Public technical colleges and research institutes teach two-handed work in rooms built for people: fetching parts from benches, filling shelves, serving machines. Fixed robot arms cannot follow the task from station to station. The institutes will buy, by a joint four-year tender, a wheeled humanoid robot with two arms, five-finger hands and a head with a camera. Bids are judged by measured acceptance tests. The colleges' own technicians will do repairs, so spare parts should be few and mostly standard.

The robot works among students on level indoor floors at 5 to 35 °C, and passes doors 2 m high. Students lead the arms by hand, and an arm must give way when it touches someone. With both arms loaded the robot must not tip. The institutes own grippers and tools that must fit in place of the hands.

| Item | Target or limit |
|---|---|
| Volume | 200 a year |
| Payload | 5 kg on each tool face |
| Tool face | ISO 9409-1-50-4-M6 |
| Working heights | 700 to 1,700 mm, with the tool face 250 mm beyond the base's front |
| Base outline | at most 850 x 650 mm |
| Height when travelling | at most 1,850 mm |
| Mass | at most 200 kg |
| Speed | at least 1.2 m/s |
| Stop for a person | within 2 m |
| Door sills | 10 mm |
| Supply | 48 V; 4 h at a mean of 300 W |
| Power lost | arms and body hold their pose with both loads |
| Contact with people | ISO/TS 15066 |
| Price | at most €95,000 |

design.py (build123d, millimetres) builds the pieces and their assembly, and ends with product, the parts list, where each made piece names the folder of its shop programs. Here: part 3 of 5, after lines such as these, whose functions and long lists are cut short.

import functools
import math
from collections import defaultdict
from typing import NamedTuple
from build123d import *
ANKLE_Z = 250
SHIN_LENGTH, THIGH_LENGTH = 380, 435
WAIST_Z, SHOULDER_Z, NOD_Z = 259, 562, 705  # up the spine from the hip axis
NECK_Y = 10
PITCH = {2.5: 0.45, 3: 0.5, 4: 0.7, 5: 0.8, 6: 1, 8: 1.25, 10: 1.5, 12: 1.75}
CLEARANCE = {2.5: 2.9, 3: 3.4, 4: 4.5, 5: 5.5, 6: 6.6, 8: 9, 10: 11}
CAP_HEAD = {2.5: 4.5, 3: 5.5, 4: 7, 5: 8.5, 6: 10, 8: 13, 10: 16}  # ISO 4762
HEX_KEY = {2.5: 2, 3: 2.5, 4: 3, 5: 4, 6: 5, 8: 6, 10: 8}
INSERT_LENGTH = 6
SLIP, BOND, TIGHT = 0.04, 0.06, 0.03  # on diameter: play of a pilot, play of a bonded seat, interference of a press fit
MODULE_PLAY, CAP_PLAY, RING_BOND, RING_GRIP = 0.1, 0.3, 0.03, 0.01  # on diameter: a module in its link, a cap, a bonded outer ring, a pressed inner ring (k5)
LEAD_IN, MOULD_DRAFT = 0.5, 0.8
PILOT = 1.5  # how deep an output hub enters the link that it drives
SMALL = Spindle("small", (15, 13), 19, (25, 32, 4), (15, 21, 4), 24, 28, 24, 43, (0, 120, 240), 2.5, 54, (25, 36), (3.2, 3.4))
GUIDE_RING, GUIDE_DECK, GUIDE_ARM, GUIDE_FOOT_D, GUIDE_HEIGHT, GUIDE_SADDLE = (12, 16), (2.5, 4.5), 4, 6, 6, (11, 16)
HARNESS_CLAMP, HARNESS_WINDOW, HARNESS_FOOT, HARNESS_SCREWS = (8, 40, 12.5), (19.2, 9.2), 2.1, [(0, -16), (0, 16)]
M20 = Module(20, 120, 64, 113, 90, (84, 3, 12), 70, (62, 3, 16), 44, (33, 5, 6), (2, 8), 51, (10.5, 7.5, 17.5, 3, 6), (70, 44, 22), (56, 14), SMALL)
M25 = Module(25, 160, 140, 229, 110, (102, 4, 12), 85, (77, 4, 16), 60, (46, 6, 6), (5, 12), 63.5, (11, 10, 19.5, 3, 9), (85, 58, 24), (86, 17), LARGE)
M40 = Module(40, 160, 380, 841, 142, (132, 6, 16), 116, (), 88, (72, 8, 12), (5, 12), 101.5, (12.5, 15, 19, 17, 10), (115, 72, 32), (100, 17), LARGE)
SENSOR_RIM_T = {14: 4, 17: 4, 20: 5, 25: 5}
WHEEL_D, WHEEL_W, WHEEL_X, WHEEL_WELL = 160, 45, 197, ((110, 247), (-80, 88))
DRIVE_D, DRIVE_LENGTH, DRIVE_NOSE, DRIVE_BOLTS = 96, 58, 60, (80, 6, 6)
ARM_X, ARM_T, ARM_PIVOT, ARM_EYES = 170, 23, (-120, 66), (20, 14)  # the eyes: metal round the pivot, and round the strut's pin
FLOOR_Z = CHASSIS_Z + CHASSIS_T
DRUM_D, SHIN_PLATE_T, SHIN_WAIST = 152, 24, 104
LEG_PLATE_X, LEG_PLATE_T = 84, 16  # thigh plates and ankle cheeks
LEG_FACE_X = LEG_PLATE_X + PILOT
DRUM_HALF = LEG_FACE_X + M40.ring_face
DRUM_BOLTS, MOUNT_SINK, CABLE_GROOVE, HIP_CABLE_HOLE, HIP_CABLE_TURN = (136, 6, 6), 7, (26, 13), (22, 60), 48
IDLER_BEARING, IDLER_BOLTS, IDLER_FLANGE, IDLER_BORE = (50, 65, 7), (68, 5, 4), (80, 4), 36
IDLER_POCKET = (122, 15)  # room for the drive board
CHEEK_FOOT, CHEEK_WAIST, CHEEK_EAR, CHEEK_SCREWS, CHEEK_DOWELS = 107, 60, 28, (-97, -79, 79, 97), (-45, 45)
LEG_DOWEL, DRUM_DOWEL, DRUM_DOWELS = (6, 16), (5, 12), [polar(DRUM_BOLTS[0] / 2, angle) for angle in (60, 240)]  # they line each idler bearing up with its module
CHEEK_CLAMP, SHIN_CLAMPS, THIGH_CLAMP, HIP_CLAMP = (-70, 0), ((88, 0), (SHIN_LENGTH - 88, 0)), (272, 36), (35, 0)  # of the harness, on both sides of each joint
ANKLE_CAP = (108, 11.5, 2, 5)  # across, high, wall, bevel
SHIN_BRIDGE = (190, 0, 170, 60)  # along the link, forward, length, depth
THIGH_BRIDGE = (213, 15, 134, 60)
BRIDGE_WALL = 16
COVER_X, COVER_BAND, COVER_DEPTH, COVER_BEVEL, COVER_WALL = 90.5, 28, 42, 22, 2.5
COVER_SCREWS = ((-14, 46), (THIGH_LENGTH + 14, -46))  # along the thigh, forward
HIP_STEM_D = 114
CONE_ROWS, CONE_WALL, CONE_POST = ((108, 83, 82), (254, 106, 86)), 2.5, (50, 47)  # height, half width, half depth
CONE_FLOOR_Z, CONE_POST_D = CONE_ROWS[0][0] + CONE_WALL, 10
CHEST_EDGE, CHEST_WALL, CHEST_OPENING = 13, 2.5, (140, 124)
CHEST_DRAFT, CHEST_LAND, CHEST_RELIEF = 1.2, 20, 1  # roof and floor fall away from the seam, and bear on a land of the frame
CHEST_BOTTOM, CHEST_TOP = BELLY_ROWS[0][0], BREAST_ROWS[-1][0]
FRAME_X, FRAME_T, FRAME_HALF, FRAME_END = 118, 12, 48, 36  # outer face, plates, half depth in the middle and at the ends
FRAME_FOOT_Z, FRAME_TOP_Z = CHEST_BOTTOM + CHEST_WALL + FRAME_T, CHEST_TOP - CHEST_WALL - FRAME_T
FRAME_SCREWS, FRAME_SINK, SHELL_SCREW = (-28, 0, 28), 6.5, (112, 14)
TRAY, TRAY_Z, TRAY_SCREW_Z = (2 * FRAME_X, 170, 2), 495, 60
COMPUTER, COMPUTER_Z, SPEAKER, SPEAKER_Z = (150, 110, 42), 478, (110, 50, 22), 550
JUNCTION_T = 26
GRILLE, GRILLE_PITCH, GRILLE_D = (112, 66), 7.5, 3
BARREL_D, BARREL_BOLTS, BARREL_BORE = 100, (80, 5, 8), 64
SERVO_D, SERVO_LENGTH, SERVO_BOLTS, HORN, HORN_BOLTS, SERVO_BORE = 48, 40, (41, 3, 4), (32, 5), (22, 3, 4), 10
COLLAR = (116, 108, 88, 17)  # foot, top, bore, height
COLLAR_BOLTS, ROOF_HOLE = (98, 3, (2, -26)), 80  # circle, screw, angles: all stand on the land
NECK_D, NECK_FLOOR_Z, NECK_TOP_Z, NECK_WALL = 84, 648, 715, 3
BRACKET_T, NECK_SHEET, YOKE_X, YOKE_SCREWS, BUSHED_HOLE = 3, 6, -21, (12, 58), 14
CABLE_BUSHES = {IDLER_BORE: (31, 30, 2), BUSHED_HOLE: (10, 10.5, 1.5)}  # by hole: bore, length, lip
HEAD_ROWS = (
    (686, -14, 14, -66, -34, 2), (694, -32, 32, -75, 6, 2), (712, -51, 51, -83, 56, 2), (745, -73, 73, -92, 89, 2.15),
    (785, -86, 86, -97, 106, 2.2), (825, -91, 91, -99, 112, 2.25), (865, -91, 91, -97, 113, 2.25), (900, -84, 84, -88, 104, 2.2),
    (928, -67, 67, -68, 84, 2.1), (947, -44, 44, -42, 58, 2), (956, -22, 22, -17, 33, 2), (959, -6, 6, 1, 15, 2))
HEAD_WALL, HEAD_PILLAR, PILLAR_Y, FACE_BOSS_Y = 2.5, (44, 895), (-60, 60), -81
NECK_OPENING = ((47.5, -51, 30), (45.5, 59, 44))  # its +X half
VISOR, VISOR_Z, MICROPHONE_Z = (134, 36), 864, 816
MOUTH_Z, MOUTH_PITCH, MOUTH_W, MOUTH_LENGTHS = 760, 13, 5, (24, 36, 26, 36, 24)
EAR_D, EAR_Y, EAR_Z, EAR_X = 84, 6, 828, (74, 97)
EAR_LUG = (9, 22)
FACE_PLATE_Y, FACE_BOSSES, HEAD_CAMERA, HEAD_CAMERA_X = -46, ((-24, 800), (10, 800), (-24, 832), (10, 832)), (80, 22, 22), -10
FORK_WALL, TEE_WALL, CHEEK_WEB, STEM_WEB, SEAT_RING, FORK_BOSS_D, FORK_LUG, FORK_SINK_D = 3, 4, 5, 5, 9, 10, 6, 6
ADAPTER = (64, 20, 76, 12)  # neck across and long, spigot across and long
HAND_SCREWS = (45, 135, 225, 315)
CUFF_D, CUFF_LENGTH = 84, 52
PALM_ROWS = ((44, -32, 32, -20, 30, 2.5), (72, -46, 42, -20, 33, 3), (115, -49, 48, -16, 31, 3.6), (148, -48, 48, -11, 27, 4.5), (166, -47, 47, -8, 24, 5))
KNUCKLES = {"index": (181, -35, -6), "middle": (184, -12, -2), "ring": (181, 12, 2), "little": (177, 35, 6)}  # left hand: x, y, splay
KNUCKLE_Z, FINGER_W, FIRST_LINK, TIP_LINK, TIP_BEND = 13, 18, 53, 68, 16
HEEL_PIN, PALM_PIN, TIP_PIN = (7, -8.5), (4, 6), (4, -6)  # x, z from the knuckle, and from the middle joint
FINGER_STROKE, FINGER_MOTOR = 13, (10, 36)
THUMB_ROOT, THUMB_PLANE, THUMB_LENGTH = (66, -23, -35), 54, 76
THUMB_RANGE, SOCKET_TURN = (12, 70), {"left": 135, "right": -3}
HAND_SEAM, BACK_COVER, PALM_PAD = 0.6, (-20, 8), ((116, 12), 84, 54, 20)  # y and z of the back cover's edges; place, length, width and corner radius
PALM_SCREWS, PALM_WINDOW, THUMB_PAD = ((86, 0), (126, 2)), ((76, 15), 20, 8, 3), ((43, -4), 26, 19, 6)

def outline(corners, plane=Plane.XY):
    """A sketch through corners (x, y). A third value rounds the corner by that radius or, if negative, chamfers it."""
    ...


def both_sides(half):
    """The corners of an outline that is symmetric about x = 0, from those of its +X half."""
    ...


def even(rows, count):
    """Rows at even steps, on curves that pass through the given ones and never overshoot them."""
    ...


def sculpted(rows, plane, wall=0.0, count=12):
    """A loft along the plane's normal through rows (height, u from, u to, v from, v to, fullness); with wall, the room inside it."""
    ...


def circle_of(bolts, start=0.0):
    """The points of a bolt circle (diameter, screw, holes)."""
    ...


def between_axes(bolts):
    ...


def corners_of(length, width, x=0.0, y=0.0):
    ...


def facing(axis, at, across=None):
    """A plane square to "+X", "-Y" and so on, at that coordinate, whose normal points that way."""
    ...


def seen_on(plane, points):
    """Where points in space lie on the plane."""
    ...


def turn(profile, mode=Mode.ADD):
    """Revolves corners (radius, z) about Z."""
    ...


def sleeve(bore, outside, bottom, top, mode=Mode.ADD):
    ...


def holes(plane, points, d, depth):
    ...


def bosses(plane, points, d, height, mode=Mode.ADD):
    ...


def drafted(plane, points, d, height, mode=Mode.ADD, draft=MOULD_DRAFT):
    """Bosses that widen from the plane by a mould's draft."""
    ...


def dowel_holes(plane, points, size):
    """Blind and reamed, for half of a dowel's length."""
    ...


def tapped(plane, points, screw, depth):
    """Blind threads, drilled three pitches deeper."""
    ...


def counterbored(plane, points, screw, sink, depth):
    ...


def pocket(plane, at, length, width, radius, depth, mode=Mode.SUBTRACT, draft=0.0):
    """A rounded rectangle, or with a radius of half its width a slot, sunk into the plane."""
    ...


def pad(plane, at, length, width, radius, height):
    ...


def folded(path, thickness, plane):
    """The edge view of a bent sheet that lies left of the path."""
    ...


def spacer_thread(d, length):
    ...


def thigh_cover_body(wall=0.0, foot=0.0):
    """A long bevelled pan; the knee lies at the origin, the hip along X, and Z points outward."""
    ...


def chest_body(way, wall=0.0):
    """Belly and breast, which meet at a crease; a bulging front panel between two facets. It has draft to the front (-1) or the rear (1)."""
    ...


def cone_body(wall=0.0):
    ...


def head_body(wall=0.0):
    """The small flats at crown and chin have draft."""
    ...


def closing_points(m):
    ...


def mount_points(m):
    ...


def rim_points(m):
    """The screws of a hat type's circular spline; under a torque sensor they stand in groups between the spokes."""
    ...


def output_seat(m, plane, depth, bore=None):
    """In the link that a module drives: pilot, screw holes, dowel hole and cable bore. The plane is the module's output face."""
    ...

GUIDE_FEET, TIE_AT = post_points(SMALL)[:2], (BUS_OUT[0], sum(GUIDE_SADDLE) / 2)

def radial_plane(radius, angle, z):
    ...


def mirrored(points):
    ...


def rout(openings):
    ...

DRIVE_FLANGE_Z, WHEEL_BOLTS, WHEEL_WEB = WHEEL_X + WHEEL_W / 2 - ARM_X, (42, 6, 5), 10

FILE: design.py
def make_wheel_drive():
    """Motor, planetary gearhead, brake and encoder; the face that bears on the swing arm lies at z = 0."""
    with BuildPart() as drive:
        turn([(0, -DRIVE_LENGTH), (DRIVE_D / 2 - 5, -DRIVE_LENGTH, 3), (DRIVE_D / 2 - 5, -16), (DRIVE_D / 2, -16), (DRIVE_D / 2, 0), ((DRIVE_NOSE - SLIP) / 2, 0),
              ((DRIVE_NOSE - SLIP) / 2, ARM_T + 10, -LEAD_IN), (15, ARM_T + 10), (15, 0), (0, 0)])
        holes(Plane.XY, circle_of(DRIVE_BOLTS), DRIVE_BOLTS[1], 14)
    return drive.part


def make_wheel_flange():
    with BuildPart() as flange:
        turn([(0, 0.1), (15 - SLIP, 0.1), (15 - SLIP, ARM_T + 10.1), (28, ARM_T + 10.1), (28, DRIVE_FLANGE_Z), (12 - SLIP, DRIVE_FLANGE_Z), (12 - SLIP, DRIVE_FLANGE_Z + 4, -LEAD_IN), (0, DRIVE_FLANGE_Z + 4)])
        holes(Plane.XY.offset(DRIVE_FLANGE_Z), circle_of(WHEEL_BOLTS), WHEEL_BOLTS[1], 11.5)
    return flange.part


def make_wheel():
    """The face that bears on the drive's flange lies at z = 0."""
    rim, half = WHEEL_D / 2 - 18, WHEEL_W / 2
    with BuildPart() as wheel:
        turn([(12, 0), (rim, 0), (rim, -half), (WHEEL_D / 2, -half, 5), (WHEEL_D / 2, half, 5), (rim, half), (rim, WHEEL_WEB), (12, WHEEL_WEB)])
        holes(Plane.XY.offset(WHEEL_WEB), circle_of(WHEEL_BOLTS), CLEARANCE[WHEEL_BOLTS[1]], WHEEL_WEB)
    return wheel.part


# ================================================================ leg; a plate's lower axis lies at the origin, its link along X, and Z points outward
def bridge_screws(bridge, side=1):
    along, forward, length, depth = bridge
    return corners_of(length - BRIDGE_WALL, depth - 24, along, side * forward)


def bridge_block(bridge, half):
    along, forward, length, depth = bridge
    with BuildPart() as block:
        with Locations((along, forward)):
            Box(length, depth, 2 * half)
        pocket(facing("+Y", forward + depth / 2), (along, 0), length - 2 * BRIDGE_WALL, 2 * half - 12, 12, depth - 6)
        tapped(Plane.XY.offset(half), bridge_screws(bridge), 8, 18)
        tapped(facing("-Z", -half), bridge_screws(bridge, -1), 8, 18)
    return block.part


def thigh_dowels(side=1):
    along, forward, length, depth = THIGH_BRIDGE
    return [(along + way * (length - BRIDGE_WALL) / 2, side * forward) for way in (1, -1)]


def make_thigh_bridge():
    with BuildPart() as bridge:
        add(bridge_block(THIGH_BRIDGE, LEG_PLATE_X))
        for way, side in (("+Z", 1), ("-Z", -1)):
            dowel_holes(facing(way, side * LEG_PLATE_X), thigh_dowels(side), LEG_DOWEL)
    return bridge.part


def make_shin_bridge():
    return bridge_block(SHIN_BRIDGE, DRUM_HALF)


def clamp_screws(*clamps):
    return [(x + u, y + v) for x, y in clamps for u, v in HARNESS_SCREWS]


def make_harness_clamp():
    """Split, and lined with rubber; the bundle runs along X."""
    (length, across, high), (wide, thick) = HARNESS_CLAMP, HARNESS_WINDOW
    with BuildPart() as clamp:
        extrude(outline(both_sides([(across / 2, 0), (across / 2, HARNESS_FOOT), (wide / 2 + 2, HARNESS_FOOT), (wide / 2 + 2, high, 3)]), Plane.YZ), length / 2, both=True)
        pocket(facing("+X", length / 2), (0, HARNESS_FOOT + thick / 2), wide, thick, 2, length)
        holes(Plane.XY.offset(HARNESS_FOOT), HARNESS_SCREWS, CLEARANCE[4], HARNESS_FOOT)
    return clamp.part


def axis_plane(x, z):
    return Plane(origin=(x, 0, z), x_dir=(1, 0, 0), z_dir=(0, 0, 1))


def drive_eye(x):
    """In a plate that bears on a leg module's outer ring: the opening round the output, and the mounting holes."""
    top = axis_plane(x, SHIN_PLATE_T)
    holes(top, [(0, 0)], M40.rim_d, SHIN_PLATE_T)
    counterbored(top, mount_points(M40), M40.mount[1], MOUNT_SINK, SHIN_PLATE_T)
    holes(top, closing_points(M40), CAP_HEAD[M40.mount[1]] + 1, SHIN_PLATE_T)


def idler_eye(x):
    """In a plate that closes a drum's back: bearing seat, room for the drive board, and the holes for its screws and dowels."""
    top, (bore, outside, width) = axis_plane(x, SHIN_PLATE_T), IDLER_BEARING
    holes(top, [(0, 0)], outside + RING_BOND, width)
    holes(top, [(0, 0)], outside - 4, SHIN_PLATE_T)
    holes(axis_plane(x, IDLER_POCKET[1]), [(0, 0)], *IDLER_POCKET)
    counterbored(top, between_axes(DRUM_BOLTS), DRUM_BOLTS[1], 6.5, SHIN_PLATE_T)
    dowel_holes(Plane(origin=(x, 0, 0), x_dir=(1, 0, 0), z_dir=(0, 0, -1)), [(u, -v) for u, v in DRUM_DOWELS], DRUM_DOWEL)


def shin_plate(eye, relief):
    with BuildPart() as plate:
        with BuildSketch() as bone:
            with Locations((0, 0), (SHIN_LENGTH, 0)):
                Circle(DRUM_D / 2)
            with Locations((SHIN_LENGTH / 2, 0)):
                Rectangle(SHIN_LENGTH, SHIN_WAIST)
            fillet([v for v in bone.vertices() if abs(abs(v.Y) - SHIN_WAIST / 2) < 0.01], 50)
        extrude(amount=SHIN_PLATE_T)
        pocket(Plane.XY.offset(SHIN_PLATE_T), (SHIN_LENGTH / 2, 0), SHIN_BRIDGE[2] - 44, SHIN_WAIST - 28, 14, relief)
        counterbored(Plane.XY.offset(SHIN_PLATE_T), bridge_screws(SHIN_BRIDGE), 8, 9, SHIN_PLATE_T)
        for x in (0, SHIN_LENGTH):
            eye(x)
    return plate.part


def make_shin_drive_plate():
    return shin_plate(drive_eye, SHIN_PLATE_T - 6)


def make_shin_idler_plate():
    width, depth = CABLE_GROOVE
    with BuildPart() as plate:
        add(shin_plate(idler_eye, SHIN_PLATE_T - depth - 3))
        pocket(facing("-Z", 0), (SHIN_LENGTH / 2, 0), SHIN_LENGTH, width, width / 2, depth)
        for at in SHIN_CLAMPS:
            pocket(facing("-Z", 0), at, HARNESS_CLAMP[0] + 8, HARNESS_CLAMP[1] + 4, 6, IDLER_POCKET[1])
        holes(Plane.XY.offset(SHIN_PLATE_T), clamp_screws(*SHIN_CLAMPS), 4, SHIN_PLATE_T)
    return plate.part


def hip_end(eye):
    with BuildPart() as end:
        turn([(0, 0), (DRUM_D / 2, 0, -1), (DRUM_D / 2, SHIN_PLATE_T, -1), (0, SHIN_PLATE_T)])
        eye(0)
    return end.part


def make_hip_drive_ring():
    return hip_end(drive_eye)


def make_hip_idler_disc():
    with BuildPart() as disc:
        add(hip_end(idler_eye))
        holes(Plane.XY.offset(SHIN_PLATE_T), clamp_screws(HIP_CLAMP), 4, SHIN_PLATE_T)
    return disc.part


DRUM_MOUTH, DRUM_BACK = M40.ring_face - 0.3, -LEG_FACE_X - DRUM_HALF
DRUM_SEAMS = [(DRUM_D - 1.6, z, z + 2) for z in (DRUM_MOUTH - 20, DRUM_BACK + 8)]


def make_leg_drum():
    """Drawn round its module, whose output face lies at z = 0."""
    pilot = M40.pilot_d / 2
    with BuildPart() as drum:
        turn([(pilot, DRUM_BACK, -LEAD_IN), (DRUM_D / 2, DRUM_BACK, -1), (DRUM_D / 2, DRUM_MOUTH, -1), (M40.room_d / 2, DRUM_MOUTH, -LEAD_IN),
              (M40.room_d / 2, M40.seat), (pilot, M40.seat, -LEAD_IN)])
        for d, low, high in DRUM_SEAMS:
            sleeve(d, DRUM_D + 2, low, high, Mode.SUBTRACT)
        tapped(Plane.XY.offset(M40.seat), mount_points(M40), M40.mount[1], 15)
        tapped(facing("-Z", DRUM_BACK), between_axes(DRUM_BOLTS), DRUM_BOLTS[1], 15)
        dowel_holes(facing("-Z", DRUM_BACK), DRUM_DOWELS, DRUM_DOWEL)
    return drum.part


def outer_eye(x, side):
    """In a thigh plate or ankle cheek: on side 1 the seat of the module's output, on side -1 that of the idler stub."""
    if side > 0:
        output_seat(M40, axis_plane(x, PILOT), LEG_PLATE_T, IDLER_BORE)
    else:
        holes(axis_plane(x, LEG_PLATE_T), [(0, 0)], IDLER_BEARING[0] + 4, LEG_PLATE_T)
        holes(axis_plane(x, LEG_PLATE_T), between_axes(IDLER_BOLTS), IDLER_BOLTS[1], LEG_PLATE_T)


def ankle_cheek(side):
    """Its two ears are screwed to the chassis from above; the one that takes the ankle's torque stands on two dowels."""
    foot = FLOOR_Z - ANKLE_Z
    half = [(foot, -CHEEK_FOOT), (foot + CHEEK_EAR, -CHEEK_FOOT, 3), (foot + CHEEK_EAR, -CHEEK_WAIST, 11), (66, -56, 55)]
    sole, ears = facing("-X", foot), facing("+X", foot + CHEEK_EAR)
    with BuildPart() as cheek:
        extrude(outline([*half, *((x, -y, *radius) for x, y, *radius in half[::-1])]), LEG_PLATE_T)
        outer_eye(0, side)
        holes(ears, [(y, LEG_PLATE_T / 2) for y in CHEEK_SCREWS], CLEARANCE[8], CHEEK_EAR)
        if side > 0:
            dowel_holes(sole, [(y, -LEG_PLATE_T / 2) for y in CHEEK_DOWELS], LEG_DOWEL)
        else:
            tapped(Plane.XY.offset(LEG_PLATE_T), clamp_screws(CHEEK_CLAMP), 4, 9)
    return cheek.part


def make_ankle_drive_cheek():
    return ankle_cheek(1)


def make_ankle_idler_cheek():
    return ankle_cheek(-1)


def make_ankle_cap():
    """It hides the screws of the drive cheek."""
    across, high, wall, bevel = ANKLE_CAP
    rim = across / 2
    with BuildPart() as cap:
        turn([(0, high), (rim - bevel, high), (rim, high - bevel, bevel), (rim, 0), (rim - 2 * wall, 0), (rim - 2 * wall, high - wall, -wall), (0, high - wall)])
    return cap.part


def cover_screws(side):
    return [(x, side * y) for x, y in COVER_SCREWS]


def thigh_plate(side):
    top = Plane.XY.offset(LEG_PLATE_T)
    with BuildPart() as plate:
        pad(Plane.XY, (THIGH_LENGTH / 2, 0), THIGH_LENGTH + DRUM_D, DRUM_D, DRUM_D / 2, LEG_PLATE_T)
        along, forward, length, depth = THIGH_BRIDGE
        ribs = (50, along - length / 2 + BRIDGE_WALL / 2, along + length / 2 - BRIDGE_WALL / 2, THIGH_LENGTH - 50)
        for low, high in zip(ribs, ribs[1:]):
            pocket(top, ((low + high) / 2, 0), high - low - 20, DRUM_D - 32, 14, LEG_PLATE_T - 6)
        holes(top, bridge_screws(THIGH_BRIDGE, side), CLEARANCE[8], LEG_PLATE_T)
        holes(top, thigh_dowels(side), LEG_DOWEL[0], LEG_PLATE_T)
        tapped(top, cover_screws(side) + clamp_screws(THIGH_CLAMP) * (side < 0), 4, 9)
        for x in (0, THIGH_LENGTH):
            outer_eye(x, side)
    return plate.part


def make_thigh_drive_plate():
    return thigh_plate(1)


def make_thigh_idler_plate():
    return thigh_plate(-1)


def make_idler_stub():
    """z = 0 is the inner face of the plate that carries it."""
    (bore, outside, width), (flange_d, flange_t) = IDLER_BEARING, IDLER_FLANGE
    shoulder, seat, pilot = DRUM_HALF + SHIN_PLATE_T - LEG_PLATE_X, (bore + RING_GRIP) / 2, (bore + 4 - SLIP) / 2
    with BuildPart() as stub:
        turn([(IDLER_BORE / 2, shoulder - width, -2), (seat, shoulder - width, -LEAD_IN), (seat, shoulder), (pilot, shoulder, -0.3), (pilot, LEG_PLATE_T),
              (flange_d / 2, LEG_PLATE_T), (flange_d / 2, LEG_PLATE_T + flange_t, -LEAD_IN), (IDLER_BORE / 2, LEG_PLATE_T + flange_t, -2)])
        holes(Plane.XY.offset(LEG_PLATE_T + flange_t), between_axes(IDLER_BOLTS), CLEARANCE[IDLER_BOLTS[1]], flange_t)
    return stub.part


def make_cable_bush(hole):
    """Rubber, 0.2 over the hole whose mouth lies at z = 0."""
    bore, length, lip = CABLE_BUSHES[hole]
    with BuildPart() as bush:
        sleeve(bore, hole + 0.2, -length, 0)
        sleeve(bore, hole + 4 * lip, 0, lip)
    return bush.part


def thigh_cover_openings(side):
    return [(Plane.XY.offset(COVER_DEPTH + 1), cover_screws(side), CLEARANCE[4], CLEARANCE[4], CLEARANCE[4] / 2, 5)]


def thigh_cover(side):
    with BuildPart() as cover:
        add(thigh_cover_body())
        add(thigh_cover_body(COVER_WALL, -10), mode=Mode.SUBTRACT)
        rout(thigh_cover_openings(side))
    return cover.part


def make_left_thigh_cover():
    return thigh_cover(1)


def make_right_thigh_cover():
    return thigh_cover(-1)


HIP_STEM_TOP = WAIST_Z + M25.seat


def spine_plane(x):
    """Square to the spine, in the frame of the hip module."""
    return Plane(origin=(x, 0, -LEG_FACE_X), x_dir=(0, 0, 1), z_dir=(1, 0, 0))


HARNESS_Z = HARNESS_FOOT + HARNESS_WINDOW[1] / 2
TRUNK_Z = DRUM_BACK - IDLER_POCKET[1] + HARNESS_Z  # where the leg's cables pass a drive board
HIP_CABLE_WAY = Plane(origin=(HIP_CABLE_TURN, 0, TRUNK_Z), x_dir=(0, 1, 0), z_dir=(-1, 0, -1))


def hip_body(stock=0.0):
    with BuildPart() as body:
        bosses(Plane.XY.offset(DRUM_BACK - stock), [(0, 0)], DRUM_D, DRUM_MOUTH - DRUM_BACK + 2 * stock)
        bosses(spine_plane(0), [(0, 0)], HIP_STEM_D, HIP_STEM_TOP + stock)
    return body.part


def hip_room(stock=0.0):
    """The bores of the hip and waist modules, the hollow of the stem, and the opening between them."""
    neck = HIP_STEM_TOP - 2 * SEAT_RING - 2
    with BuildPart() as room:
        bosses(Plane.XY.offset(DRUM_BACK - 10), [(0, 0)], M40.pilot_d - 2 * stock, 10 - DRUM_BACK)
        bosses(Plane.XY.offset(M40.seat + stock), [(0, 0)], M40.room_d - 2 * stock, -M40.seat - stock)
        bosses(spine_plane(DRUM_D / 2 + 1), [(0, 0)], HIP_STEM_D - 14, neck - DRUM_D / 2 - 1)
        bosses(spine_plane(neck), [(0, 0)], M25.pilot_d - 2 * stock, WAIST_Z - neck)
        bosses(spine_plane(0), [(-23, 0)], 50, DRUM_D / 2 + 1)
    return room.part

def make_hip_barrel():
    """Drawn round the hip module; its stem, along X, holds the waist module."""
    with BuildPart() as barrel:
        add(hip_body())
        add(hip_room(), mode=Mode.SUBTRACT)
        holes(HIP_CABLE_WAY, [(0, 0)], *HIP_CABLE_HOLE)
        tapped(Plane.XY.offset(M40.seat), mount_points(M40), M40.mount[1], 15)
        tapped(facing("-Z", DRUM_BACK), between_axes(DRUM_BOLTS), DRUM_BOLTS[1], 15)
        dowel_holes(facing("-Z", DRUM_BACK), DRUM_DOWELS, DRUM_DOWEL)
        tapped(spine_plane(HIP_STEM_TOP), mount_points(M25), M25.mount[1], 13)
    return barrel.part


# ================================================================ waist and chest, drawn about the hip axis
CONE_POSTS = corners_of(2 * CONE_POST[0], 2 * CONE_POST[1])
FRAME_POINTS = mirrored([(FRAME_X - FRAME_T / 2, y) for y in FRAME_SCREWS])
SHELL_SCREWS = corners_of(2 * SHELL_SCREW[0], 2 * SHELL_SCREW[1])
COLLAR_HOLES = mirrored([polar(COLLAR_BOLTS[0] / 2, angle) for angle in COLLAR_BOLTS[2]])
COLLAR_SCREWS = [(x, y + NECK_Y) for x, y in COLLAR_HOLES]
TRAY_SCREWS = corners_of(2 * FRAME_X - FRAME_T, 2 * TRAY_SCREW_Z, 0, -20)
COMPUTER_SCREWS = corners_of(COMPUTER[0] - 10, COMPUTER[1] - 12, 0, COMPUTER_Z - TRAY_Z)
SPEAKER_SCREWS = mirrored([(SPEAKER[0] / 2 - 5, SPEAKER_Z - TRAY_Z)])
FOOT_RELIEFS = (corners_of(2 * (CHEST_OPENING[0] / 2 + 26), 2 * CHEST_LAND + 50), 60, 50, 8)  # places, length, width, corner radius
TOP_RELIEFS = (corners_of(0, 2 * CHEST_LAND + 50)[:2], 2 * FRAME_X + 20, 50, 8)
STOP_Z, STOP_GASKET_T = 385, 1.5  # the stop button in the back


def make_waist_cone():
    floor = Plane.XY.offset(CONE_FLOOR_Z)
    with BuildPart() as cone:
        add(cone_body())
        add(cone_body(CONE_WALL), mode=Mode.SUBTRACT)
        holes(floor, CONE_POSTS, CLEARANCE[4], CONE_WALL)
        holes(floor, [(0, 0)], HIP_STEM_D + 4, CONE_WALL)
    return cone.part


def make_cone_post():
    with BuildPart() as bar:
        bosses(Plane.XY.offset(CONE_FLOOR_Z), [(0, 0)], CONE_POST_D, FRAME_FOOT_Z - FRAME_T - CONE_FLOOR_Z)
        for end in (facing("-Z", CONE_FLOOR_Z), facing("+Z", FRAME_FOOT_Z - FRAME_T)):
            tapped(end, [(0, 0)], 4, 10)
    return bar.part


def make_chest_foot_plate():
    under = facing("-Z", FRAME_FOOT_Z - FRAME_T)
    with BuildPart() as plate:
        shape = [(CONE_POST[0] + 12, -CONE_POST[1] - 10, 12), (FRAME_X, -FRAME_END, 14), (FRAME_X, FRAME_END, 14), (CONE_POST[0] + 12, CONE_POST[1] + 10, 12)]
        extrude(outline(both_sides(shape), Plane.XY.offset(FRAME_FOOT_Z)), -FRAME_T)
        output_seat(M25, Plane.XY.offset(WAIST_Z), FRAME_T, 20)
        for at in FOOT_RELIEFS[0]:
            pocket(under, at, *FOOT_RELIEFS[1:], CHEST_RELIEF)
        counterbored(under, FRAME_POINTS, 5, FRAME_SINK, FRAME_T)
        holes(under, CONE_POSTS, CLEARANCE[4], FRAME_T)
        holes(under, SHELL_SCREWS, 4, FRAME_T)
    return plate.part


def make_chest_side_plate():
    side = facing("+X", FRAME_T / 2)
    with BuildPart() as plate:
        shape = [(FRAME_END, FRAME_FOOT_Z), (FRAME_HALF, TRAY_Z - TRAY[1] / 2 - 5), (FRAME_HALF, SHOULDER_Z + 30), (FRAME_END, FRAME_TOP_Z)]
        extrude(outline(both_sides(shape), Plane.YZ), FRAME_T / 2, both=True)
        for z in (345, 450):
            pocket(side, (0, z), 48, 85, 14, FRAME_T)
        holes(side, [(0, SHOULDER_Z)], BARREL_BORE, FRAME_T)
        holes(side, [(y, z + SHOULDER_Z) for y, z in between_axes(BARREL_BOLTS)], CLEARANCE[BARREL_BOLTS[1]], FRAME_T)
        for end in (facing("-Z", FRAME_FOOT_Z), facing("+Z", FRAME_TOP_Z)):
            tapped(end, [(0, y) for y in FRAME_SCREWS], 5, 12)
        for edge in (facing("-Y", -FRAME_HALF), facing("+Y", FRAME_HALF)):
            tapped(edge, seen_on(edge, [(0, 0, TRAY_Z + z) for x, z in TRAY_SCREWS[:2]]), 4, 10)
    return plate.part


def make_chest_top_plate():
    top = Plane.XY.offset(FRAME_TOP_Z + FRAME_T)
    with BuildPart() as plate:
        shape = [(FRAME_X, -FRAME_END, 6), (FRAME_X, FRAME_END, 6), (50, NECK_Y + 48, 20)]
        extrude(outline(both_sides(shape), top), -FRAME_T)
        for at in TOP_RELIEFS[0]:
            pocket(top, at, *TOP_RELIEFS[1:], CHEST_RELIEF)
        counterbored(top, FRAME_POINTS, 5, FRAME_SINK, FRAME_T)
        holes(top, [(0, NECK_Y)], HORN[0] + 1, FRAME_T)
        counterbored(top, [(x, y + NECK_Y) for x, y in between_axes(SERVO_BOLTS)], SERVO_BOLTS[1], 5, FRAME_T)
        holes(top, COLLAR_SCREWS, COLLAR_BOLTS[1], FRAME_T)
    return plate.part


def make_chest_tray():
    """The front one carries speaker and junction, the rear one the computer; both brace the frame."""
    top = Plane.XY.offset(TRAY[2])
    with BuildPart() as tray:
        pad(Plane.XY, (0, 0), TRAY[0], TRAY[1], 4, TRAY[2])
        holes(top, TRAY_SCREWS + COMPUTER_SCREWS + SPEAKER_SCREWS, CLEARANCE[4], TRAY[2])
        pocket(top, (0, COMPUTER_Z - TRAY_Z), 100, 70, 10, TRAY[2])
    return tray.part


def make_computer():
    length, width, height = COMPUTER
    middle = (0, COMPUTER_Z - TRAY_Z)
    with BuildPart() as computer:
        pad(Plane.XY, middle, length, width, 5, height)
        holes(Plane.XY.offset(height), [middle], 70, 10)
        bosses(Plane.XY.offset(height - 10), [middle], 28, 9)
        holes(Plane.XY.offset(9), COMPUTER_SCREWS, 4, 9)
    return computer.part


def make_junction():
    with BuildPart() as junction:
        pad(Plane.XY, (0, COMPUTER_Z - TRAY_Z), *COMPUTER[:2], 5, JUNCTION_T)
        holes(Plane.XY.offset(9), COMPUTER_SCREWS, 4, 9)
    return junction.part


def make_speaker():
    length, width, height = SPEAKER
    with BuildPart() as speaker:
        pad(Plane.XY, (0, SPEAKER_Z - TRAY_Z), length, width, 5, height)
        holes(Plane.XY.offset(height), mirrored([(23, SPEAKER_Z - TRAY_Z)]), 40, 4)
        holes(Plane.XY.offset(9), SPEAKER_SCREWS, 4, 9)
    return speaker.part


def grille_points():
    rows = int(GRILLE[1] / 2 / (GRILLE_PITCH * 0.866))
    grid = [((i + j % 2 / 2) * GRILLE_PITCH, j * GRILLE_PITCH * 0.866) for j in range(-rows, rows + 1) for i in range(-9, 9)]
    return [(x, z + SPEAKER_Z) for x, z in grid if abs(2 * x / GRILLE[0]) ** 3 + abs(2 * z / (GRILLE[1] + 6)) ** 3 < 1]


def chest_openings(side):
    """What is routed out of the front (-1) or rear (1) shell: plane, centre, length, width, corner radius, depth."""
    roof, floor, panel = Plane.XY.offset(CHEST_TOP + 1), facing("-Z", CHEST_BOTTOM - 1), facing("+Y" if side > 0 else "-Y", side * 112)
    round_ = lambda d: (d, d, d / 2)
    flanks = [facing("+X", 146), facing("-X", -146)]
    return [
        *((flank, seen_on(flank, [(0, 0, SHOULDER_Z)])[0], *round_(BARREL_D + 1.5), 30) for flank in flanks),
        (roof, (0, NECK_Y), *round_(ROOF_HOLE), 6),
        (roof, [p for p in COLLAR_SCREWS if p[1] * side > 0], *round_(CLEARANCE[COLLAR_BOLTS[1]]), 6),
        (floor, (0, 0), *CHEST_OPENING, 12, 6),
        (floor, seen_on(floor, [p for p in SHELL_SCREWS if p[1] * side > 0]), *round_(CLEARANCE[4]), 6),
        *([(panel, grille_points(), *round_(GRILLE_D), 40)] if side < 0 else [
            (panel, (0, -STOP_Z), *round_(22.3), 20),
            *((panel, (x, -COMPUTER_Z), 7, 70, 3.5, 20) for x in range(-42, 43, 14))]),  # vents
    ]


def chest_shell(side):
    with BuildPart() as shell:
        add(chest_body(side))
        add(chest_body(side, CHEST_WALL), mode=Mode.SUBTRACT)
        split(bisect_by=facing("+Y" if side > 0 else "-Y", side * 0.25))
        rout(chest_openings(side))
    return shell.part


def make_chest_front():
    return chest_shell(-1)


def make_chest_back():
    return chest_shell(1)


def make_stop_button():
    """For a hole of 22; its shoulder lies at z = 0."""
    with BuildPart() as button:
        turn([(0, -32), (11, -32), (11, 0), (15, 0), (15, 8), (20, 10), (20, 20, 5), (0, 20)])
    return button.part


def make_stop_button_gasket():
    with BuildPart() as gasket:
        sleeve(22, 30, 0, STOP_GASKET_T)
    return gasket.part


def make_stop_nut():
    with BuildPart() as nut:
        sleeve(22, 29, -5, 0)
    return nut.part


# ================================================================ neck and head
def make_collar():
    foot, top, bore, high = COLLAR
    with BuildPart() as collar:
        turn([(bore / 2, 0), (foot / 2, 0), (foot / 2, 3), (top / 2, 9), (top / 2, high, -1), (bore / 2, high, -LEAD_IN)])
        counterbored(Plane.XY.offset(high), COLLAR_HOLES, COLLAR_BOLTS[1], 10, high)
    return collar.part


def make_servo_case():
    """A hollow geared bus servo; its front lies at z = 0."""
    with BuildPart() as case:
        turn([(SERVO_BORE / 2, -SERVO_LENGTH), (SERVO_D / 2, -SERVO_LENGTH, -1), (SERVO_D / 2, 0, -1), (8, 0), (8, -12), (SERVO_BORE / 2, -12)])
        for end in (Plane.XY, facing("-Z", -SERVO_LENGTH)):
            holes(end, between_axes(SERVO_BOLTS), SERVO_BOLTS[1], 6)
    return case.part


def make_servo_horn():
    with BuildPart() as horn:
        turn([(SERVO_BORE / 2, -11.9), (8 - SLIP, -11.9), (8 - SLIP, 0.1), (HORN[0] / 2, 0.1), (HORN[0] / 2, HORN[1]), (SERVO_BORE / 2, HORN[1])])
        holes(Plane.XY.offset(HORN[1]), between_axes(HORN_BOLTS), HORN_BOLTS[1], HORN[1])
    return horn.part


NECK_FOOT_Z, NECK_FOOT_T = FRAME_TOP_Z + HORN[1], 4.6


def make_neck_column():
    outside, under = NECK_D / 2, CHEST_TOP + 5
    with BuildPart() as column:
        turn([(SERVO_BORE / 2, NECK_FOOT_Z), (HORN[0] / 2, NECK_FOOT_Z, -LEAD_IN), (HORN[0] / 2, under), (outside, under, -1), (outside, NECK_TOP_Z), (outside - NECK_WALL, NECK_TOP_Z),
              (outside - NECK_WALL, NECK_FLOOR_Z), (14, NECK_FLOOR_Z), (14, NECK_FOOT_Z + NECK_FOOT_T), (SERVO_BORE / 2, NECK_FOOT_Z + NECK_FOOT_T)])
        holes(Plane.XY.offset(NECK_FOOT_Z + NECK_FOOT_T), between_axes(HORN_BOLTS), CLEARANCE[HORN_BOLTS[1]], NECK_FOOT_T)
        holes(Plane.XY.offset(NECK_FLOOR_Z), corners_of(*YOKE_SCREWS), 4, NECK_FLOOR_Z - under)
    return column.part


def make_neck_yoke():
    back, wall = YOKE_X - NECK_SHEET, facing("+X", YOKE_X)
    with BuildPart() as yoke:
        extrude(folded([(back, NOD_Z + SERVO_D / 2), (back, NECK_FLOOR_Z), (16, NECK_FLOOR_Z)], NECK_SHEET, Plane.XZ), SERVO_D / 2, both=True)
        pad(Plane.XY.offset(NECK_FLOOR_Z), (0, 0), YOKE_SCREWS[0] + 11, YOKE_SCREWS[1] + 11, 3, NECK_SHEET)
        holes(Plane.XY.offset(NECK_FLOOR_Z + NECK_SHEET), corners_of(*YOKE_SCREWS), CLEARANCE[4], NECK_SHEET)
        holes(Plane.XY.offset(NECK_FLOOR_Z + NECK_SHEET), [(0, 0)], BUSHED_HOLE, NECK_SHEET)
        holes(wall, [(y, z + NOD_Z) for y, z in between_axes(SERVO_BOLTS)], CLEARANCE[SERVO_BOLTS[1]], NECK_SHEET)
    return yoke.part


HEAD_BRACKET_X = YOKE_X + SERVO_LENGTH + HORN[1]
HEAD_CAMERA_SCREWS = mirrored([(22, VISOR_Z)])


def make_head_bracket():
    outer, top = HEAD_BRACKET_X + NECK_SHEET, VISOR_Z + 14
    flank, front = facing("+X", outer), facing("-Y", FACE_PLATE_Y)
    low = FACE_BOSSES[0][1] - 12
    with BuildPart() as bracket:
        extrude(folded([(-50, FACE_PLATE_Y), (outer, FACE_PLATE_Y), (outer, NECK_Y + 18)], NECK_SHEET, Plane.XY.offset(NOD_Z - 17)), top - NOD_Z + 17)
        shape = [(NECK_Y - 17, NOD_Z - 17, 16), (NECK_Y + 17, NOD_Z - 17, 16), (NECK_Y + 17, low, 20), (FACE_PLATE_Y + 22, top), (FACE_PLATE_Y, top), (FACE_PLATE_Y, low),
                 (FACE_PLATE_Y + 22, low, 8), (NECK_Y - 17, low - 30, 20)]
        extrude(outline(shape, Plane.YZ), 60, both=True, mode=Mode.INTERSECT)
        holes(flank, [(y + NECK_Y, z + NOD_Z) for y, z in between_axes(HORN_BOLTS)], CLEARANCE[HORN_BOLTS[1]], NECK_SHEET)
        holes(front, FACE_BOSSES, CLEARANCE[4], NECK_SHEET)
        holes(front, [(x + HEAD_CAMERA_X, z) for x, z in HEAD_CAMERA_SCREWS], CLEARANCE[3], NECK_SHEET)
    return bracket.part


HEAD_FRONT, HEAD_PILLARS = facing("-Y", min(row[3] for row in HEAD_ROWS) - 1), mirrored([HEAD_PILLAR])


def toward(side, y):
    """A plane across the head that looks to the face (-1) or the back (1); its second axis points up."""
    return facing("+Y" if side > 0 else "-Y", y, (-side, 0, 0))


@functools.cache
def head_side(side):
    """A block before (-1) or behind (1) the seam, which follows the head's widest line."""
    seam = [((front + back) / 2, z) for z, _, _, front, back, _ in even(HEAD_ROWS, 12)]
    (low_y, low), (high_y, high) = seam[0], seam[-1]
    with BuildPart() as block:
        with BuildSketch(Plane.YZ):
            with BuildLine():
                Spline(*seam)
                Polyline(seam[-1], (high_y, high + 30), (side * 140, high + 30), (side * 140, low - 30), (low_y, low - 30), seam[0])
            make_face()
        extrude(amount=120, both=True)
    return block.part


def head_shell(side, pillars):
    """The face (-1) or the back of the head (1); pillars are (points, diameter, y at which they end)."""
    with BuildPart() as room:
        add(head_body(HEAD_WALL))
        for points, d, end in pillars:
            drafted(toward(side, end), points, d, 60, Mode.SUBTRACT)
    with BuildPart() as shell:
        add(head_body())
        add(room.part, mode=Mode.SUBTRACT)
        extrude(outline(both_sides(NECK_OPENING), Plane.XY.offset(NOD_Z)), 35, both=True, mode=Mode.SUBTRACT)
        add(head_side(-side), mode=Mode.SUBTRACT)
        for way in (1, -1):
            holes(ear_plane(way).offset(EAR_X[1]), [(0, 0)], EAR_D, EAR_X[1] - EAR_X[0] + 10)
    return shell.part


def ear_plane(side):
    return Plane(origin=(0, EAR_Y, EAR_Z), x_dir=(0, 1, 0), z_dir=(side, 0, 0))


def make_face_shell():
    pillars = [(HEAD_PILLARS, 9, PILLAR_Y[0]), (FACE_BOSSES, 9, FACE_BOSS_Y)]
    with BuildPart() as bores:
        for points, _, y in pillars:
            bosses(toward(-1, y), points, 5, INSERT_LENGTH + 0.5)
            drafted(toward(-1, y), points, 4.8, 30, draft=-MOULD_DRAFT)
        add(Pos(0, -0.5) * head_body(HEAD_WALL), mode=Mode.INTERSECT)
    with BuildPart() as face:
        add(head_shell(-1, pillars))
        pocket(HEAD_FRONT, (0, VISOR_Z), *VISOR, VISOR[1] / 2 - 4, 55, draft=-MOULD_DRAFT)
        for k, length in enumerate(MOUTH_LENGTHS):
            pocket(HEAD_FRONT, ((k - len(MOUTH_LENGTHS) // 2) * MOUTH_PITCH, MOUTH_Z), MOUTH_W, length, MOUTH_W / 2, 30)
        add(bores.part, mode=Mode.SUBTRACT)
    return face.part


def screw_wells():
    with BuildPart() as wells:
        drafted(toward(1, PILLAR_Y[1] + HEAD_WALL), HEAD_PILLARS, 8, 60)
    return wells.part


def make_skull():
    with BuildPart() as skull:
        add(head_shell(1, [(HEAD_PILLARS, 12, PILLAR_Y[1])]))
        add(screw_wells(), mode=Mode.SUBTRACT)
        bosses(toward(1, PILLAR_Y[1]), HEAD_PILLARS, CLEARANCE[4], HEAD_WALL, Mode.SUBTRACT)
    return skull.part


def make_visor():
    with BuildPart() as visor:
        add(head_body())
        pocket(HEAD_FRONT, (0, VISOR_Z), VISOR[0] - 0.2, VISOR[1] - 0.2, VISOR[1] / 2 - 4.1, 55, Mode.INTERSECT)
        add(head_body(HEAD_WALL), mode=Mode.SUBTRACT)
    return visor.part


def make_ear():
    """It is bonded into the face; its lug lies inside the skull and keeps that from shifting sideways."""
    (inner, outer), radius = EAR_X, EAR_D / 2 - 0.1
    with BuildPart() as ear:
        pad(Plane.XY.offset(inner), (radius + EAR_LUG[0] / 2 - 2, 0), *EAR_LUG, 1, outer - inner)
        for side in (1, -1):
            add(ear_plane(side).offset(0.3).to_local_coords(head_body(HEAD_WALL)), mode=Mode.INTERSECT)
        turn([(0, outer - HEAD_WALL), (radius - HEAD_WALL, outer - HEAD_WALL, -4), (radius - HEAD_WALL, inner), (radius, inner), (radius, outer, -5), (0, outer)])
    return ear.part


def make_microphones():
    with BuildPart() as array:
        pad(Plane.XY, (0, 0), 56, 12, 2, 5)
    return array.part


# ================================================================ hands, bought complete; a finger's knuckle lies at the origin of its parts
def layer(y):
    """A plane across a finger, with X along it and its second axis towards the back of the hand; what stands on it runs to smaller y."""
    return Plane.XZ.offset(-y)


ROD_AT = (-4.5, HEEL_PIN[1] - 1)


@functools.cache
def knuckle_lug():
    with BuildPart() as lug:
        pad(layer(1.3), (-8, 0), 34, 18, 9, 4.3)
        bosses(layer(FINGER_W / 2), [(0, 0)], 3, FINGER_W)
        bosses(layer(3.4), [PALM_PIN], 2, 4)
    return lug.part


def knuckle(at):
    """Adds the lug that a finger swings on, and the bore for its actuator."""
    add(at * knuckle_lug())
    holes(Plane(at * Plane.YZ.offset(-10).location), [ROD_AT], FINGER_MOTOR[0], FINGER_MOTOR[1] + 8)


def knuckle_at(finger, hand):
    x, y, splay = KNUCKLES[finger]
    return Pos(x, hand * y, KNUCKLE_Z) * Rot(0, 0, hand * splay)


def thumb_at(hand):
    x, y, z = THUMB_ROOT
    return Pos(x, hand * y, z) * Rot(180 - hand * THUMB_PLANE, 0, 0)


def skin(rows, count, depth=HAND_SEAM):
    """What is left of a lofted part of a hand under its seams and recesses."""
    return sculpted(rows, Plane.YZ, depth, count)


def palm_seams(hand, rows):
    """The seams round back cover and palm pad, and the window beside the wrist."""
    (side, flank), ((x, y), length, width, radius) = BACK_COVER, PALM_PAD
    start, end = CUFF_LENGTH + 1, PALM_ROWS[-1][0] - 1
    with BuildPart() as seams:
        pad(Plane.XY, (x, hand * y), length, width, radius, -40)
        pocket(Plane.XY, (x, hand * y), length - 2 * HAND_SEAM, width - 2 * HAND_SEAM, radius - HAND_SEAM, 40)
        pad(Plane.XY.offset(flank), ((start + end) / 2, 0), end - start, 120, 1, HAND_SEAM)
        pad(Plane.XY.offset(flank), ((start + end) / 2, hand * side), end - start, HAND_SEAM, HAND_SEAM, 40)
        pad(Plane.XZ, *PALM_WINDOW, -60 * hand)
        add(skin(rows, 9), mode=Mode.SUBTRACT)
    return seams.part


def make_palm(hand):
    """hand: 1 left, -1 right."""
    rows = [(r[0], *sorted((hand * r[1], hand * r[2])), *r[3:]) for r in PALM_ROWS]
    body = sculpted(rows, Plane.YZ, count=9)
    with BuildPart() as cuff:
        turn([(ADAPTER[2] / 2, 0), (CUFF_D / 2, 0, -1), (CUFF_D / 2, CUFF_LENGTH, 4), (0, CUFF_LENGTH), (0, CUFF_LENGTH - 4), (ADAPTER[2] / 2, CUFF_LENGTH - 4)])
        sleeve(CUFF_D - 2, CUFF_D + 2, CUFF_LENGTH - 9, CUFF_LENGTH - 7.5, Mode.SUBTRACT)
        for angle in HAND_SCREWS:
            mouth = radial_plane(CUFF_D / 2, angle + SOCKET_TURN["left" if hand > 0 else "right"], ADAPTER[3] / 2)
            holes(mouth, [(0, 0)], CLEARANCE[3], 6)
            holes(mouth, [(0, 0)], 6.5, 1.5)
    with BuildPart() as palm:
        add(body)
        add(palm_seams(hand, rows), mode=Mode.SUBTRACT)
        for x, z in PALM_SCREWS:  # sunk heads in the thumb's flank
            point, normal = min(body.find_intersection_points(Axis((x, 0, z), (0, 1, 0))), key=lambda hit: hand * hit[0].Y)
            head = Plane(origin=point + normal, z_dir=normal)
            holes(head, [(0, 0)], CAP_HEAD[2.5], 1.6)
            holes(head, [(0, 0)], HEX_KEY[2.5], 2.6)
        add(Plane.YZ * cuff.part)
        pad(Plane(thumb_at(hand) * layer(3).location), (-5, 0), 24, 14, 5, 6)
        bosses(Plane(thumb_at(hand) * layer(10).location), [(0, 0)], 6, 20)
        for finger in KNUCKLES:
            knuckle(knuckle_at(finger, hand))
    return palm.part


def make_thumb_base():
    """It swings about Y, and holds the thumb's actuator."""
    rows = ((4, -8, 8, -8, 8, 2.5), (24, -15, 15, -15, 13, 3), (45, -17, 17, -20, 14, 3.5), (THUMB_LENGTH - 16, -13, 13, -18, 11, 4))
    with BuildPart() as recesses:
        pad(layer(25), *THUMB_PAD, 50)
        add(skin(rows, 7, 1), mode=Mode.SUBTRACT)
    with BuildPart() as base:
        add(sculpted(rows, Plane.YZ, count=7))
        add(recesses.part, mode=Mode.SUBTRACT)
        bosses(layer(10), [(0, 0)], 23, 20)
        pocket(layer(-3.05), (-5, 0), 30, 34, 9, 6.1)
        holes(layer(-10), [(0, 0)], 6.05, 20)
        knuckle(Pos(THUMB_LENGTH, 0, 0))
    return base.part


def make_finger_motor():
    """Motor, gearhead and lead screw."""
    with BuildPart() as motor:
        bosses(Plane.YZ.offset(-18 - FINGER_MOTOR[1]), [ROD_AT], *FINGER_MOTOR)
        holes(Plane.YZ.offset(-18), [ROD_AT], 2.45, 14.1 + FINGER_STROKE)
    return motor.part


def make_finger_rod():
    x, z = HEEL_PIN
    with BuildPart() as rod:
        pad(layer(-3.2), (x, z - 1.2), 6.5, 9.5, 2, 2.6)
        bosses(Plane.YZ.offset(-32), [ROD_AT], 2.4, 30 + x)
        pocket(layer(-6), (x, z - 1.2), 3.05, 6.2, 1.525, 3)
    return rod.part


def make_finger_link():
    half = FINGER_W / 2
    with BuildPart() as link:
        pad(layer(half), (FIRST_LINK / 2, 0), FIRST_LINK + 19, 19, 9.5, FINGER_W)
        fillet([edge for face in link.faces().filter_by(Plane.XZ) for edge in face.edges()], 2.5)
        bosses(layer(half - 1), [HEEL_PIN], 7, FINGER_W - 2)
        for x in (0, FIRST_LINK):
            pocket(Plane.XY.offset(15), (x, 0), 25, 12, 0.5, 30)
        pocket(Plane.YZ.offset(FIRST_LINK), (2.4, 0.2), 2.4, 15.4, 0.5, FIRST_LINK)
        holes(layer(-half), [(0, 0)], 3.05, FINGER_W)
        bosses(layer(half - 1), [HEEL_PIN], 3, FINGER_W - 2)
        bosses(layer(half + 0.3), [(FIRST_LINK, 0)], 3, FINGER_W + 0.6)
    return link.part


def make_finger_tip():
    """Its origin is the middle joint."""
    rows = ((12, -9, 9, -9, 9, 3.5), (35, -9, 9, -9.5, 9, 3), (55, -8.5, 8.5, -10, 6.5, 2.5), (TIP_LINK - 4, -6.5, 6.5, -9, 3, 2.2), (TIP_LINK, -2, 2, -5.5, -1.5, 2))
    with BuildPart() as seam:  # between the back and the rubber pad
        pad(Plane.XY.offset(-2), (TIP_LINK / 2 + 2, 0), TIP_LINK - 22, 2 * FINGER_W, 1, HAND_SEAM)
        add(skin(rows, 10), mode=Mode.SUBTRACT)
    with BuildPart() as tip:
        add(Rot(0, TIP_BEND, 0) * sculpted(rows, Plane.YZ, count=10))
        add(Rot(0, TIP_BEND, 0) * seam.part, mode=Mode.SUBTRACT)
        pad(Plane(Rot(0, TIP_BEND, 0) * layer(1.3).location), (7, 0), 31, 17, 8.5, 7.2)
        holes(layer(-7), [(0, 0)], 3.05, 9)
        bosses(layer(3.4), [TIP_PIN], 2, 4)
    return tip.part


def make_finger_coupler():
    """The crossed link that curls the tip as the finger closes."""
    far = (FIRST_LINK + TIP_PIN[0], TIP_PIN[1])
    with BuildPart() as coupler:
        with BuildSketch(layer(3.2)):
            SlotCenterPoint(((PALM_PIN[0] + far[0]) / 2, (PALM_PIN[1] + far[1]) / 2), far, 3.6)
        extrude(amount=1.8)
        holes(layer(0), [PALM_PIN, far], 2.05, 4)
    return coupler.part


# ================================================================ assembly: places, bodies, joins, joints and order
PIECES, PLACES, BODIES, FRAMES = {}, defaultdict(list), defaultdict(list), {}
ORDER, JOINS, JOINTS, DRIVES, COUPLES, LOOPS, STOPS, TOOLS, TYRES, CABLES = ([] for _ in range(10))
SILVER, BLACK, DARK, GUNMETAL = "#b9bbc2 paint", "#17181b paint", "#4a4e57 paint", "#55535a paint"
ALUMINIUM, SHEET, CASTING = "aluminium 6061-T6", "aluminium 5052-H32", "aluminium A356"
UP, DOWN = (0, 0, 1), (0, 0, -1)


def made(name, material, finish):
    PIECES[name] = {"folder": name.lower().replace(" ", "_"), "material": material, "finish": finish}
    return name


def bought(name, what, grams, finish="steel", threads=(), **more):
    """threads: (plane, points, diameter, depth) of its tapped holes; a negative depth makes it a stud."""
    PIECES[name] = {"bought": what, "grams": grams, "finish": finish, **more}
    if threads:
        PIECES[name]["threads"] = [{"male": depth < 0, "d": d, "pitch": PITCH.get(d, 1), "from": spot(plane.location, *p), "to": spot(plane.location, *p, -abs(depth))}
                                   for plane, points, d, depth in threads for p in points]
    return name


def spot(frame, x=0.0, y=0.0, z=0.0):
    return [round(v, 4) for v in (frame * Pos(x, y, z)).position]


def heading(frame, way=UP):
    return [round(v, 7) for v in (frame * Pos(*way)).position - frame.position]


def place(piece, at, body):
    PLACES[piece].append(at)
    BODIES[body].append(copy := f"{piece}-{len(PLACES[piece])}")
    return copy


def step(steps, copies, frame, way=UP, travel=150):
    steps.append({"put": copies, "from": heading(frame, way), "travel": travel} if steps else {"put": copies})


def fit(steps, piece, at, body, way=UP, travel=150, join=None):
    """Places a copy, which comes from that way of its own frame; join: (other copy, kind)."""
    step(steps, [copy := place(piece, at, body)], at, way, travel)
    if join:
        JOINS.append([copy, *join])
    return copy


def fit_group(steps, name, group, frame, way=UP, travel=200):
    steps.append({"group": name, "steps": group})
    steps.append({"put": ["@" + name], "from": heading(frame, way), "travel": travel} if len(steps) > 1 else {"put": ["@" + name]})


def fit_all(steps, piece, frame, points, body, travel=30, join=None):
    step(steps, copies := [place(piece, frame * Pos(*p), body) for p in points], frame, UP, travel)
    JOINS.extend([copy, *join] for copy in copies if join)
    return copies


STANDARDS = {"Screw": "ISO4762", "Button screw": "ISO7380", "Sunk screw": "ISO10642"}


def screws(steps, d, length, frame, points, body, kind="Screw", sunk=0):
    """The heads bear on the frame's z = 0. Cap screws are of class 12.9, and each screw has a locking patch on its thread."""
    name = f"{kind} M{d}x{length}"
    PIECES[name] = {"bought": f"{STANDARDS[kind]} M{d}x{length}"} | ({"finish": "zinc steel"} if kind == "Sunk screw" else {})
    return fit_all(steps, name, frame, points, body, length + 2 + sunk)


def stock_length(most):
    return max(length for length in (5, 6, 8, 10, 12, 14, 16, 18, 20, 22, 25, 30, 35, 40, 45, 50, 55, 60, 65, 70, 75) if length <= most + 1e-6)


def dowel(steps, size, at, body, tight_in, travel=20):
    PIECES[name := "Dowel {}x{}".format(*size)] = {"bought": "ISO2338 {}x{}".format(*size)}
    fit(steps, name, at, body, travel=travel, join=(tight_in, "press"))


def dowels(steps, size, frame, points, body, tight_in, travel=20):
    """Each stands half out of the frame's z = 0."""
    for point in points:
        dowel(steps, size, frame * Pos(*point, -size[1] / 2), body, tight_in, travel)


def inserts(steps, frame, points, body, host):
    PIECES["Insert M4"] = {"bought": f"INSERT M4x{INSERT_LENGTH}"}
    fit_all(steps, "Insert M4", frame, points, body, 10, (host, "press"))


def spacers(steps, d, length, stud, frame, points, body, sunk=0):
    name = bought(f"Spacer M{d}x{length} stud {stud}", f"hexagon spacer M{d} x {length}, male-female, stud {stud}", round(0.02 * d * d * length, 1), "zinc steel",
                  [(Plane.XY, [(0, 0)], d, -stud), (Plane.XY.offset(length), [(0, 0)], d, spacer_thread(d, length))])
    fit_all(steps, name, frame, points, body, stud + 2 + sunk)


def cable_bush(steps, hole, at, body, host):
    name = bought(f"Cable bush {hole}", f"cable bush for a hole of {hole}", hole / 10, "black rubber", material="rubber EPDM")
    fit(steps, name, at, body, travel=20, join=(host, "press"))


BEARINGS = {(15, 21, 4): ("6702", 3.5), (25, 32, 4): ("6705", 7), (40, 52, 7): ("6808", 33), (50, 65, 7): ("6810", 52), (65, 80, 7): ("6713", 66), (75, 90, 7): ("6715", 76)}


def ball_bearing(steps, size, at, outer_body, inner_body, way=UP):
    number, grams = BEARINGS[size]
    what = "sealed ball bearing {}-2RS, {} x {} x {}".format(number, *size)
    rings = [place(bought(f"Bearing {number} {ring} ring", what, grams / 2), at, body) for ring, body in (("outer", outer_body), ("inner", inner_body))]
    step(steps, rings, at, way, 60)
    return rings


def hinge(name, on, moves, frame, way=UP, limits=None, now=0.0, **more):
    JOINTS.append({"name": name, "type": "hinge", "on": on, "moves": moves, "at": spot(frame), "axis": heading(frame, way), **more})
    if limits:
        JOINTS[-1]["range"] = [limits[0] - now, limits[1] - now]


# grams of the reducer unit, stator, rotor and brake; watts of the motor; N m of the brake
CATALOGUE = {14: (330, 100, 25, 80, 100, 0.4), 17: (480, 175, 45, 150, 200, 1), 20: (630, 290, 100, 150, 300, 1), 25: (1100, 450, 170, 450, 400, 3), 40: (3800, 1150, 480, 700, 750, 7)}


def reducer(steps, m, grams, rotor, case, out):
    """Closes a module with its reducer, in the housing's register. rotor, case and out: frame and body. Returns the unit's copies, led by cam, fixed spline and driven spline, and the output flange."""
    size, (out_frame, out_body) = m.size, out
    what = f"strain wave reducer, {'cup' if m.cup else 'hat'} type, size {size}, {m.ratio}:1, with crossed roller bearing and lip seal"
    threads = (Plane.XY, between_axes(m.hub), m.hub[1], m.stack[0]) if m.cup else (Plane.XY.offset(m.level(2)), rim_points(m), m.rim[1], m.stack[2] - 3)
    cam_g, flex_g, spline_g, inner_g, outer_g = (grams * share / 100 for share in ((19, 5, 25, 17, 34) if m.cup else (10, 10, 15, 30, 35)))
    fixed, driven = (bought(f"Flexspline {size}", what, flex_g), bought(f"Circular spline {size}", what, spline_g))[::-1 if m.cup else 1]
    unit = [place(bought(f"Wave generator {size}", what, cam_g), *rotor), place(fixed, *case), place(driven, *out),
            place(bought(f"Output bearing {size} inner ring", what, inner_g, threads=[threads]), *out),
            place(bought(f"Output bearing {size} outer ring", what, outer_g), *case),
            place(bought(f"Lip seal {size}", what, m.outside / 50, "black rubber", material="rubber NBR"), *case)]
    step(steps, unit, case[0])
    screws(steps, m.mount[1], stock_length(m.ring_face - m.seat - 0.5), case[0] * Pos(0, 0, m.ring_face), closing_points(m), case[1])
    if m.cup:
        return unit, unit[3]
    gauged, rim_t = size <= M20.size, SENSOR_RIM_T[size]
    flange = fit(sensor := [], made(f"Torque sensor {size}" if gauged else f"Output flange {size}", "aluminium 7075-T6", "aluminium"), *out)
    if gauged:
        gauges = place(bought(f"Gauges {size}", f"four strain gauges in a full bridge, potted in silicone, size {size}", 2, "white plastic", material="rubber silicone"), *out)
        sensor.append({"put": [gauges], "in_place": "poured"})
        JOINS.append([gauges, flange, "glue"])
    fit_group(steps, flange.lower(), sensor, out_frame)
    screws(steps, m.rim[1], stock_length(rim_t + m.stack[1] + 2.5 * m.rim[1]), out_frame * Pos(0, 0, m.level(1) + rim_t), rim_points(m), out_body)
    return unit, flange


def lead_guide(steps, board, body):
    guide = fit(steps, made("Lead guide", "PA6 V0", "black plastic"), board, body, travel=30)
    screws(steps, SMALL.post_screw, 16, board * Pos(0, 0, GUIDE_HEIGHT), GUIDE_FEET, body)
    tie = place(bought("Cable tie", "cable tie 2.5 x 100", 0.2, "white plastic", material="PA6", flexible=True), board * Pos(*TIE_AT), body)
    steps.append({"put": [tie], "in_place": "tied"})
    JOINS.append([tie, guide, "tie"])
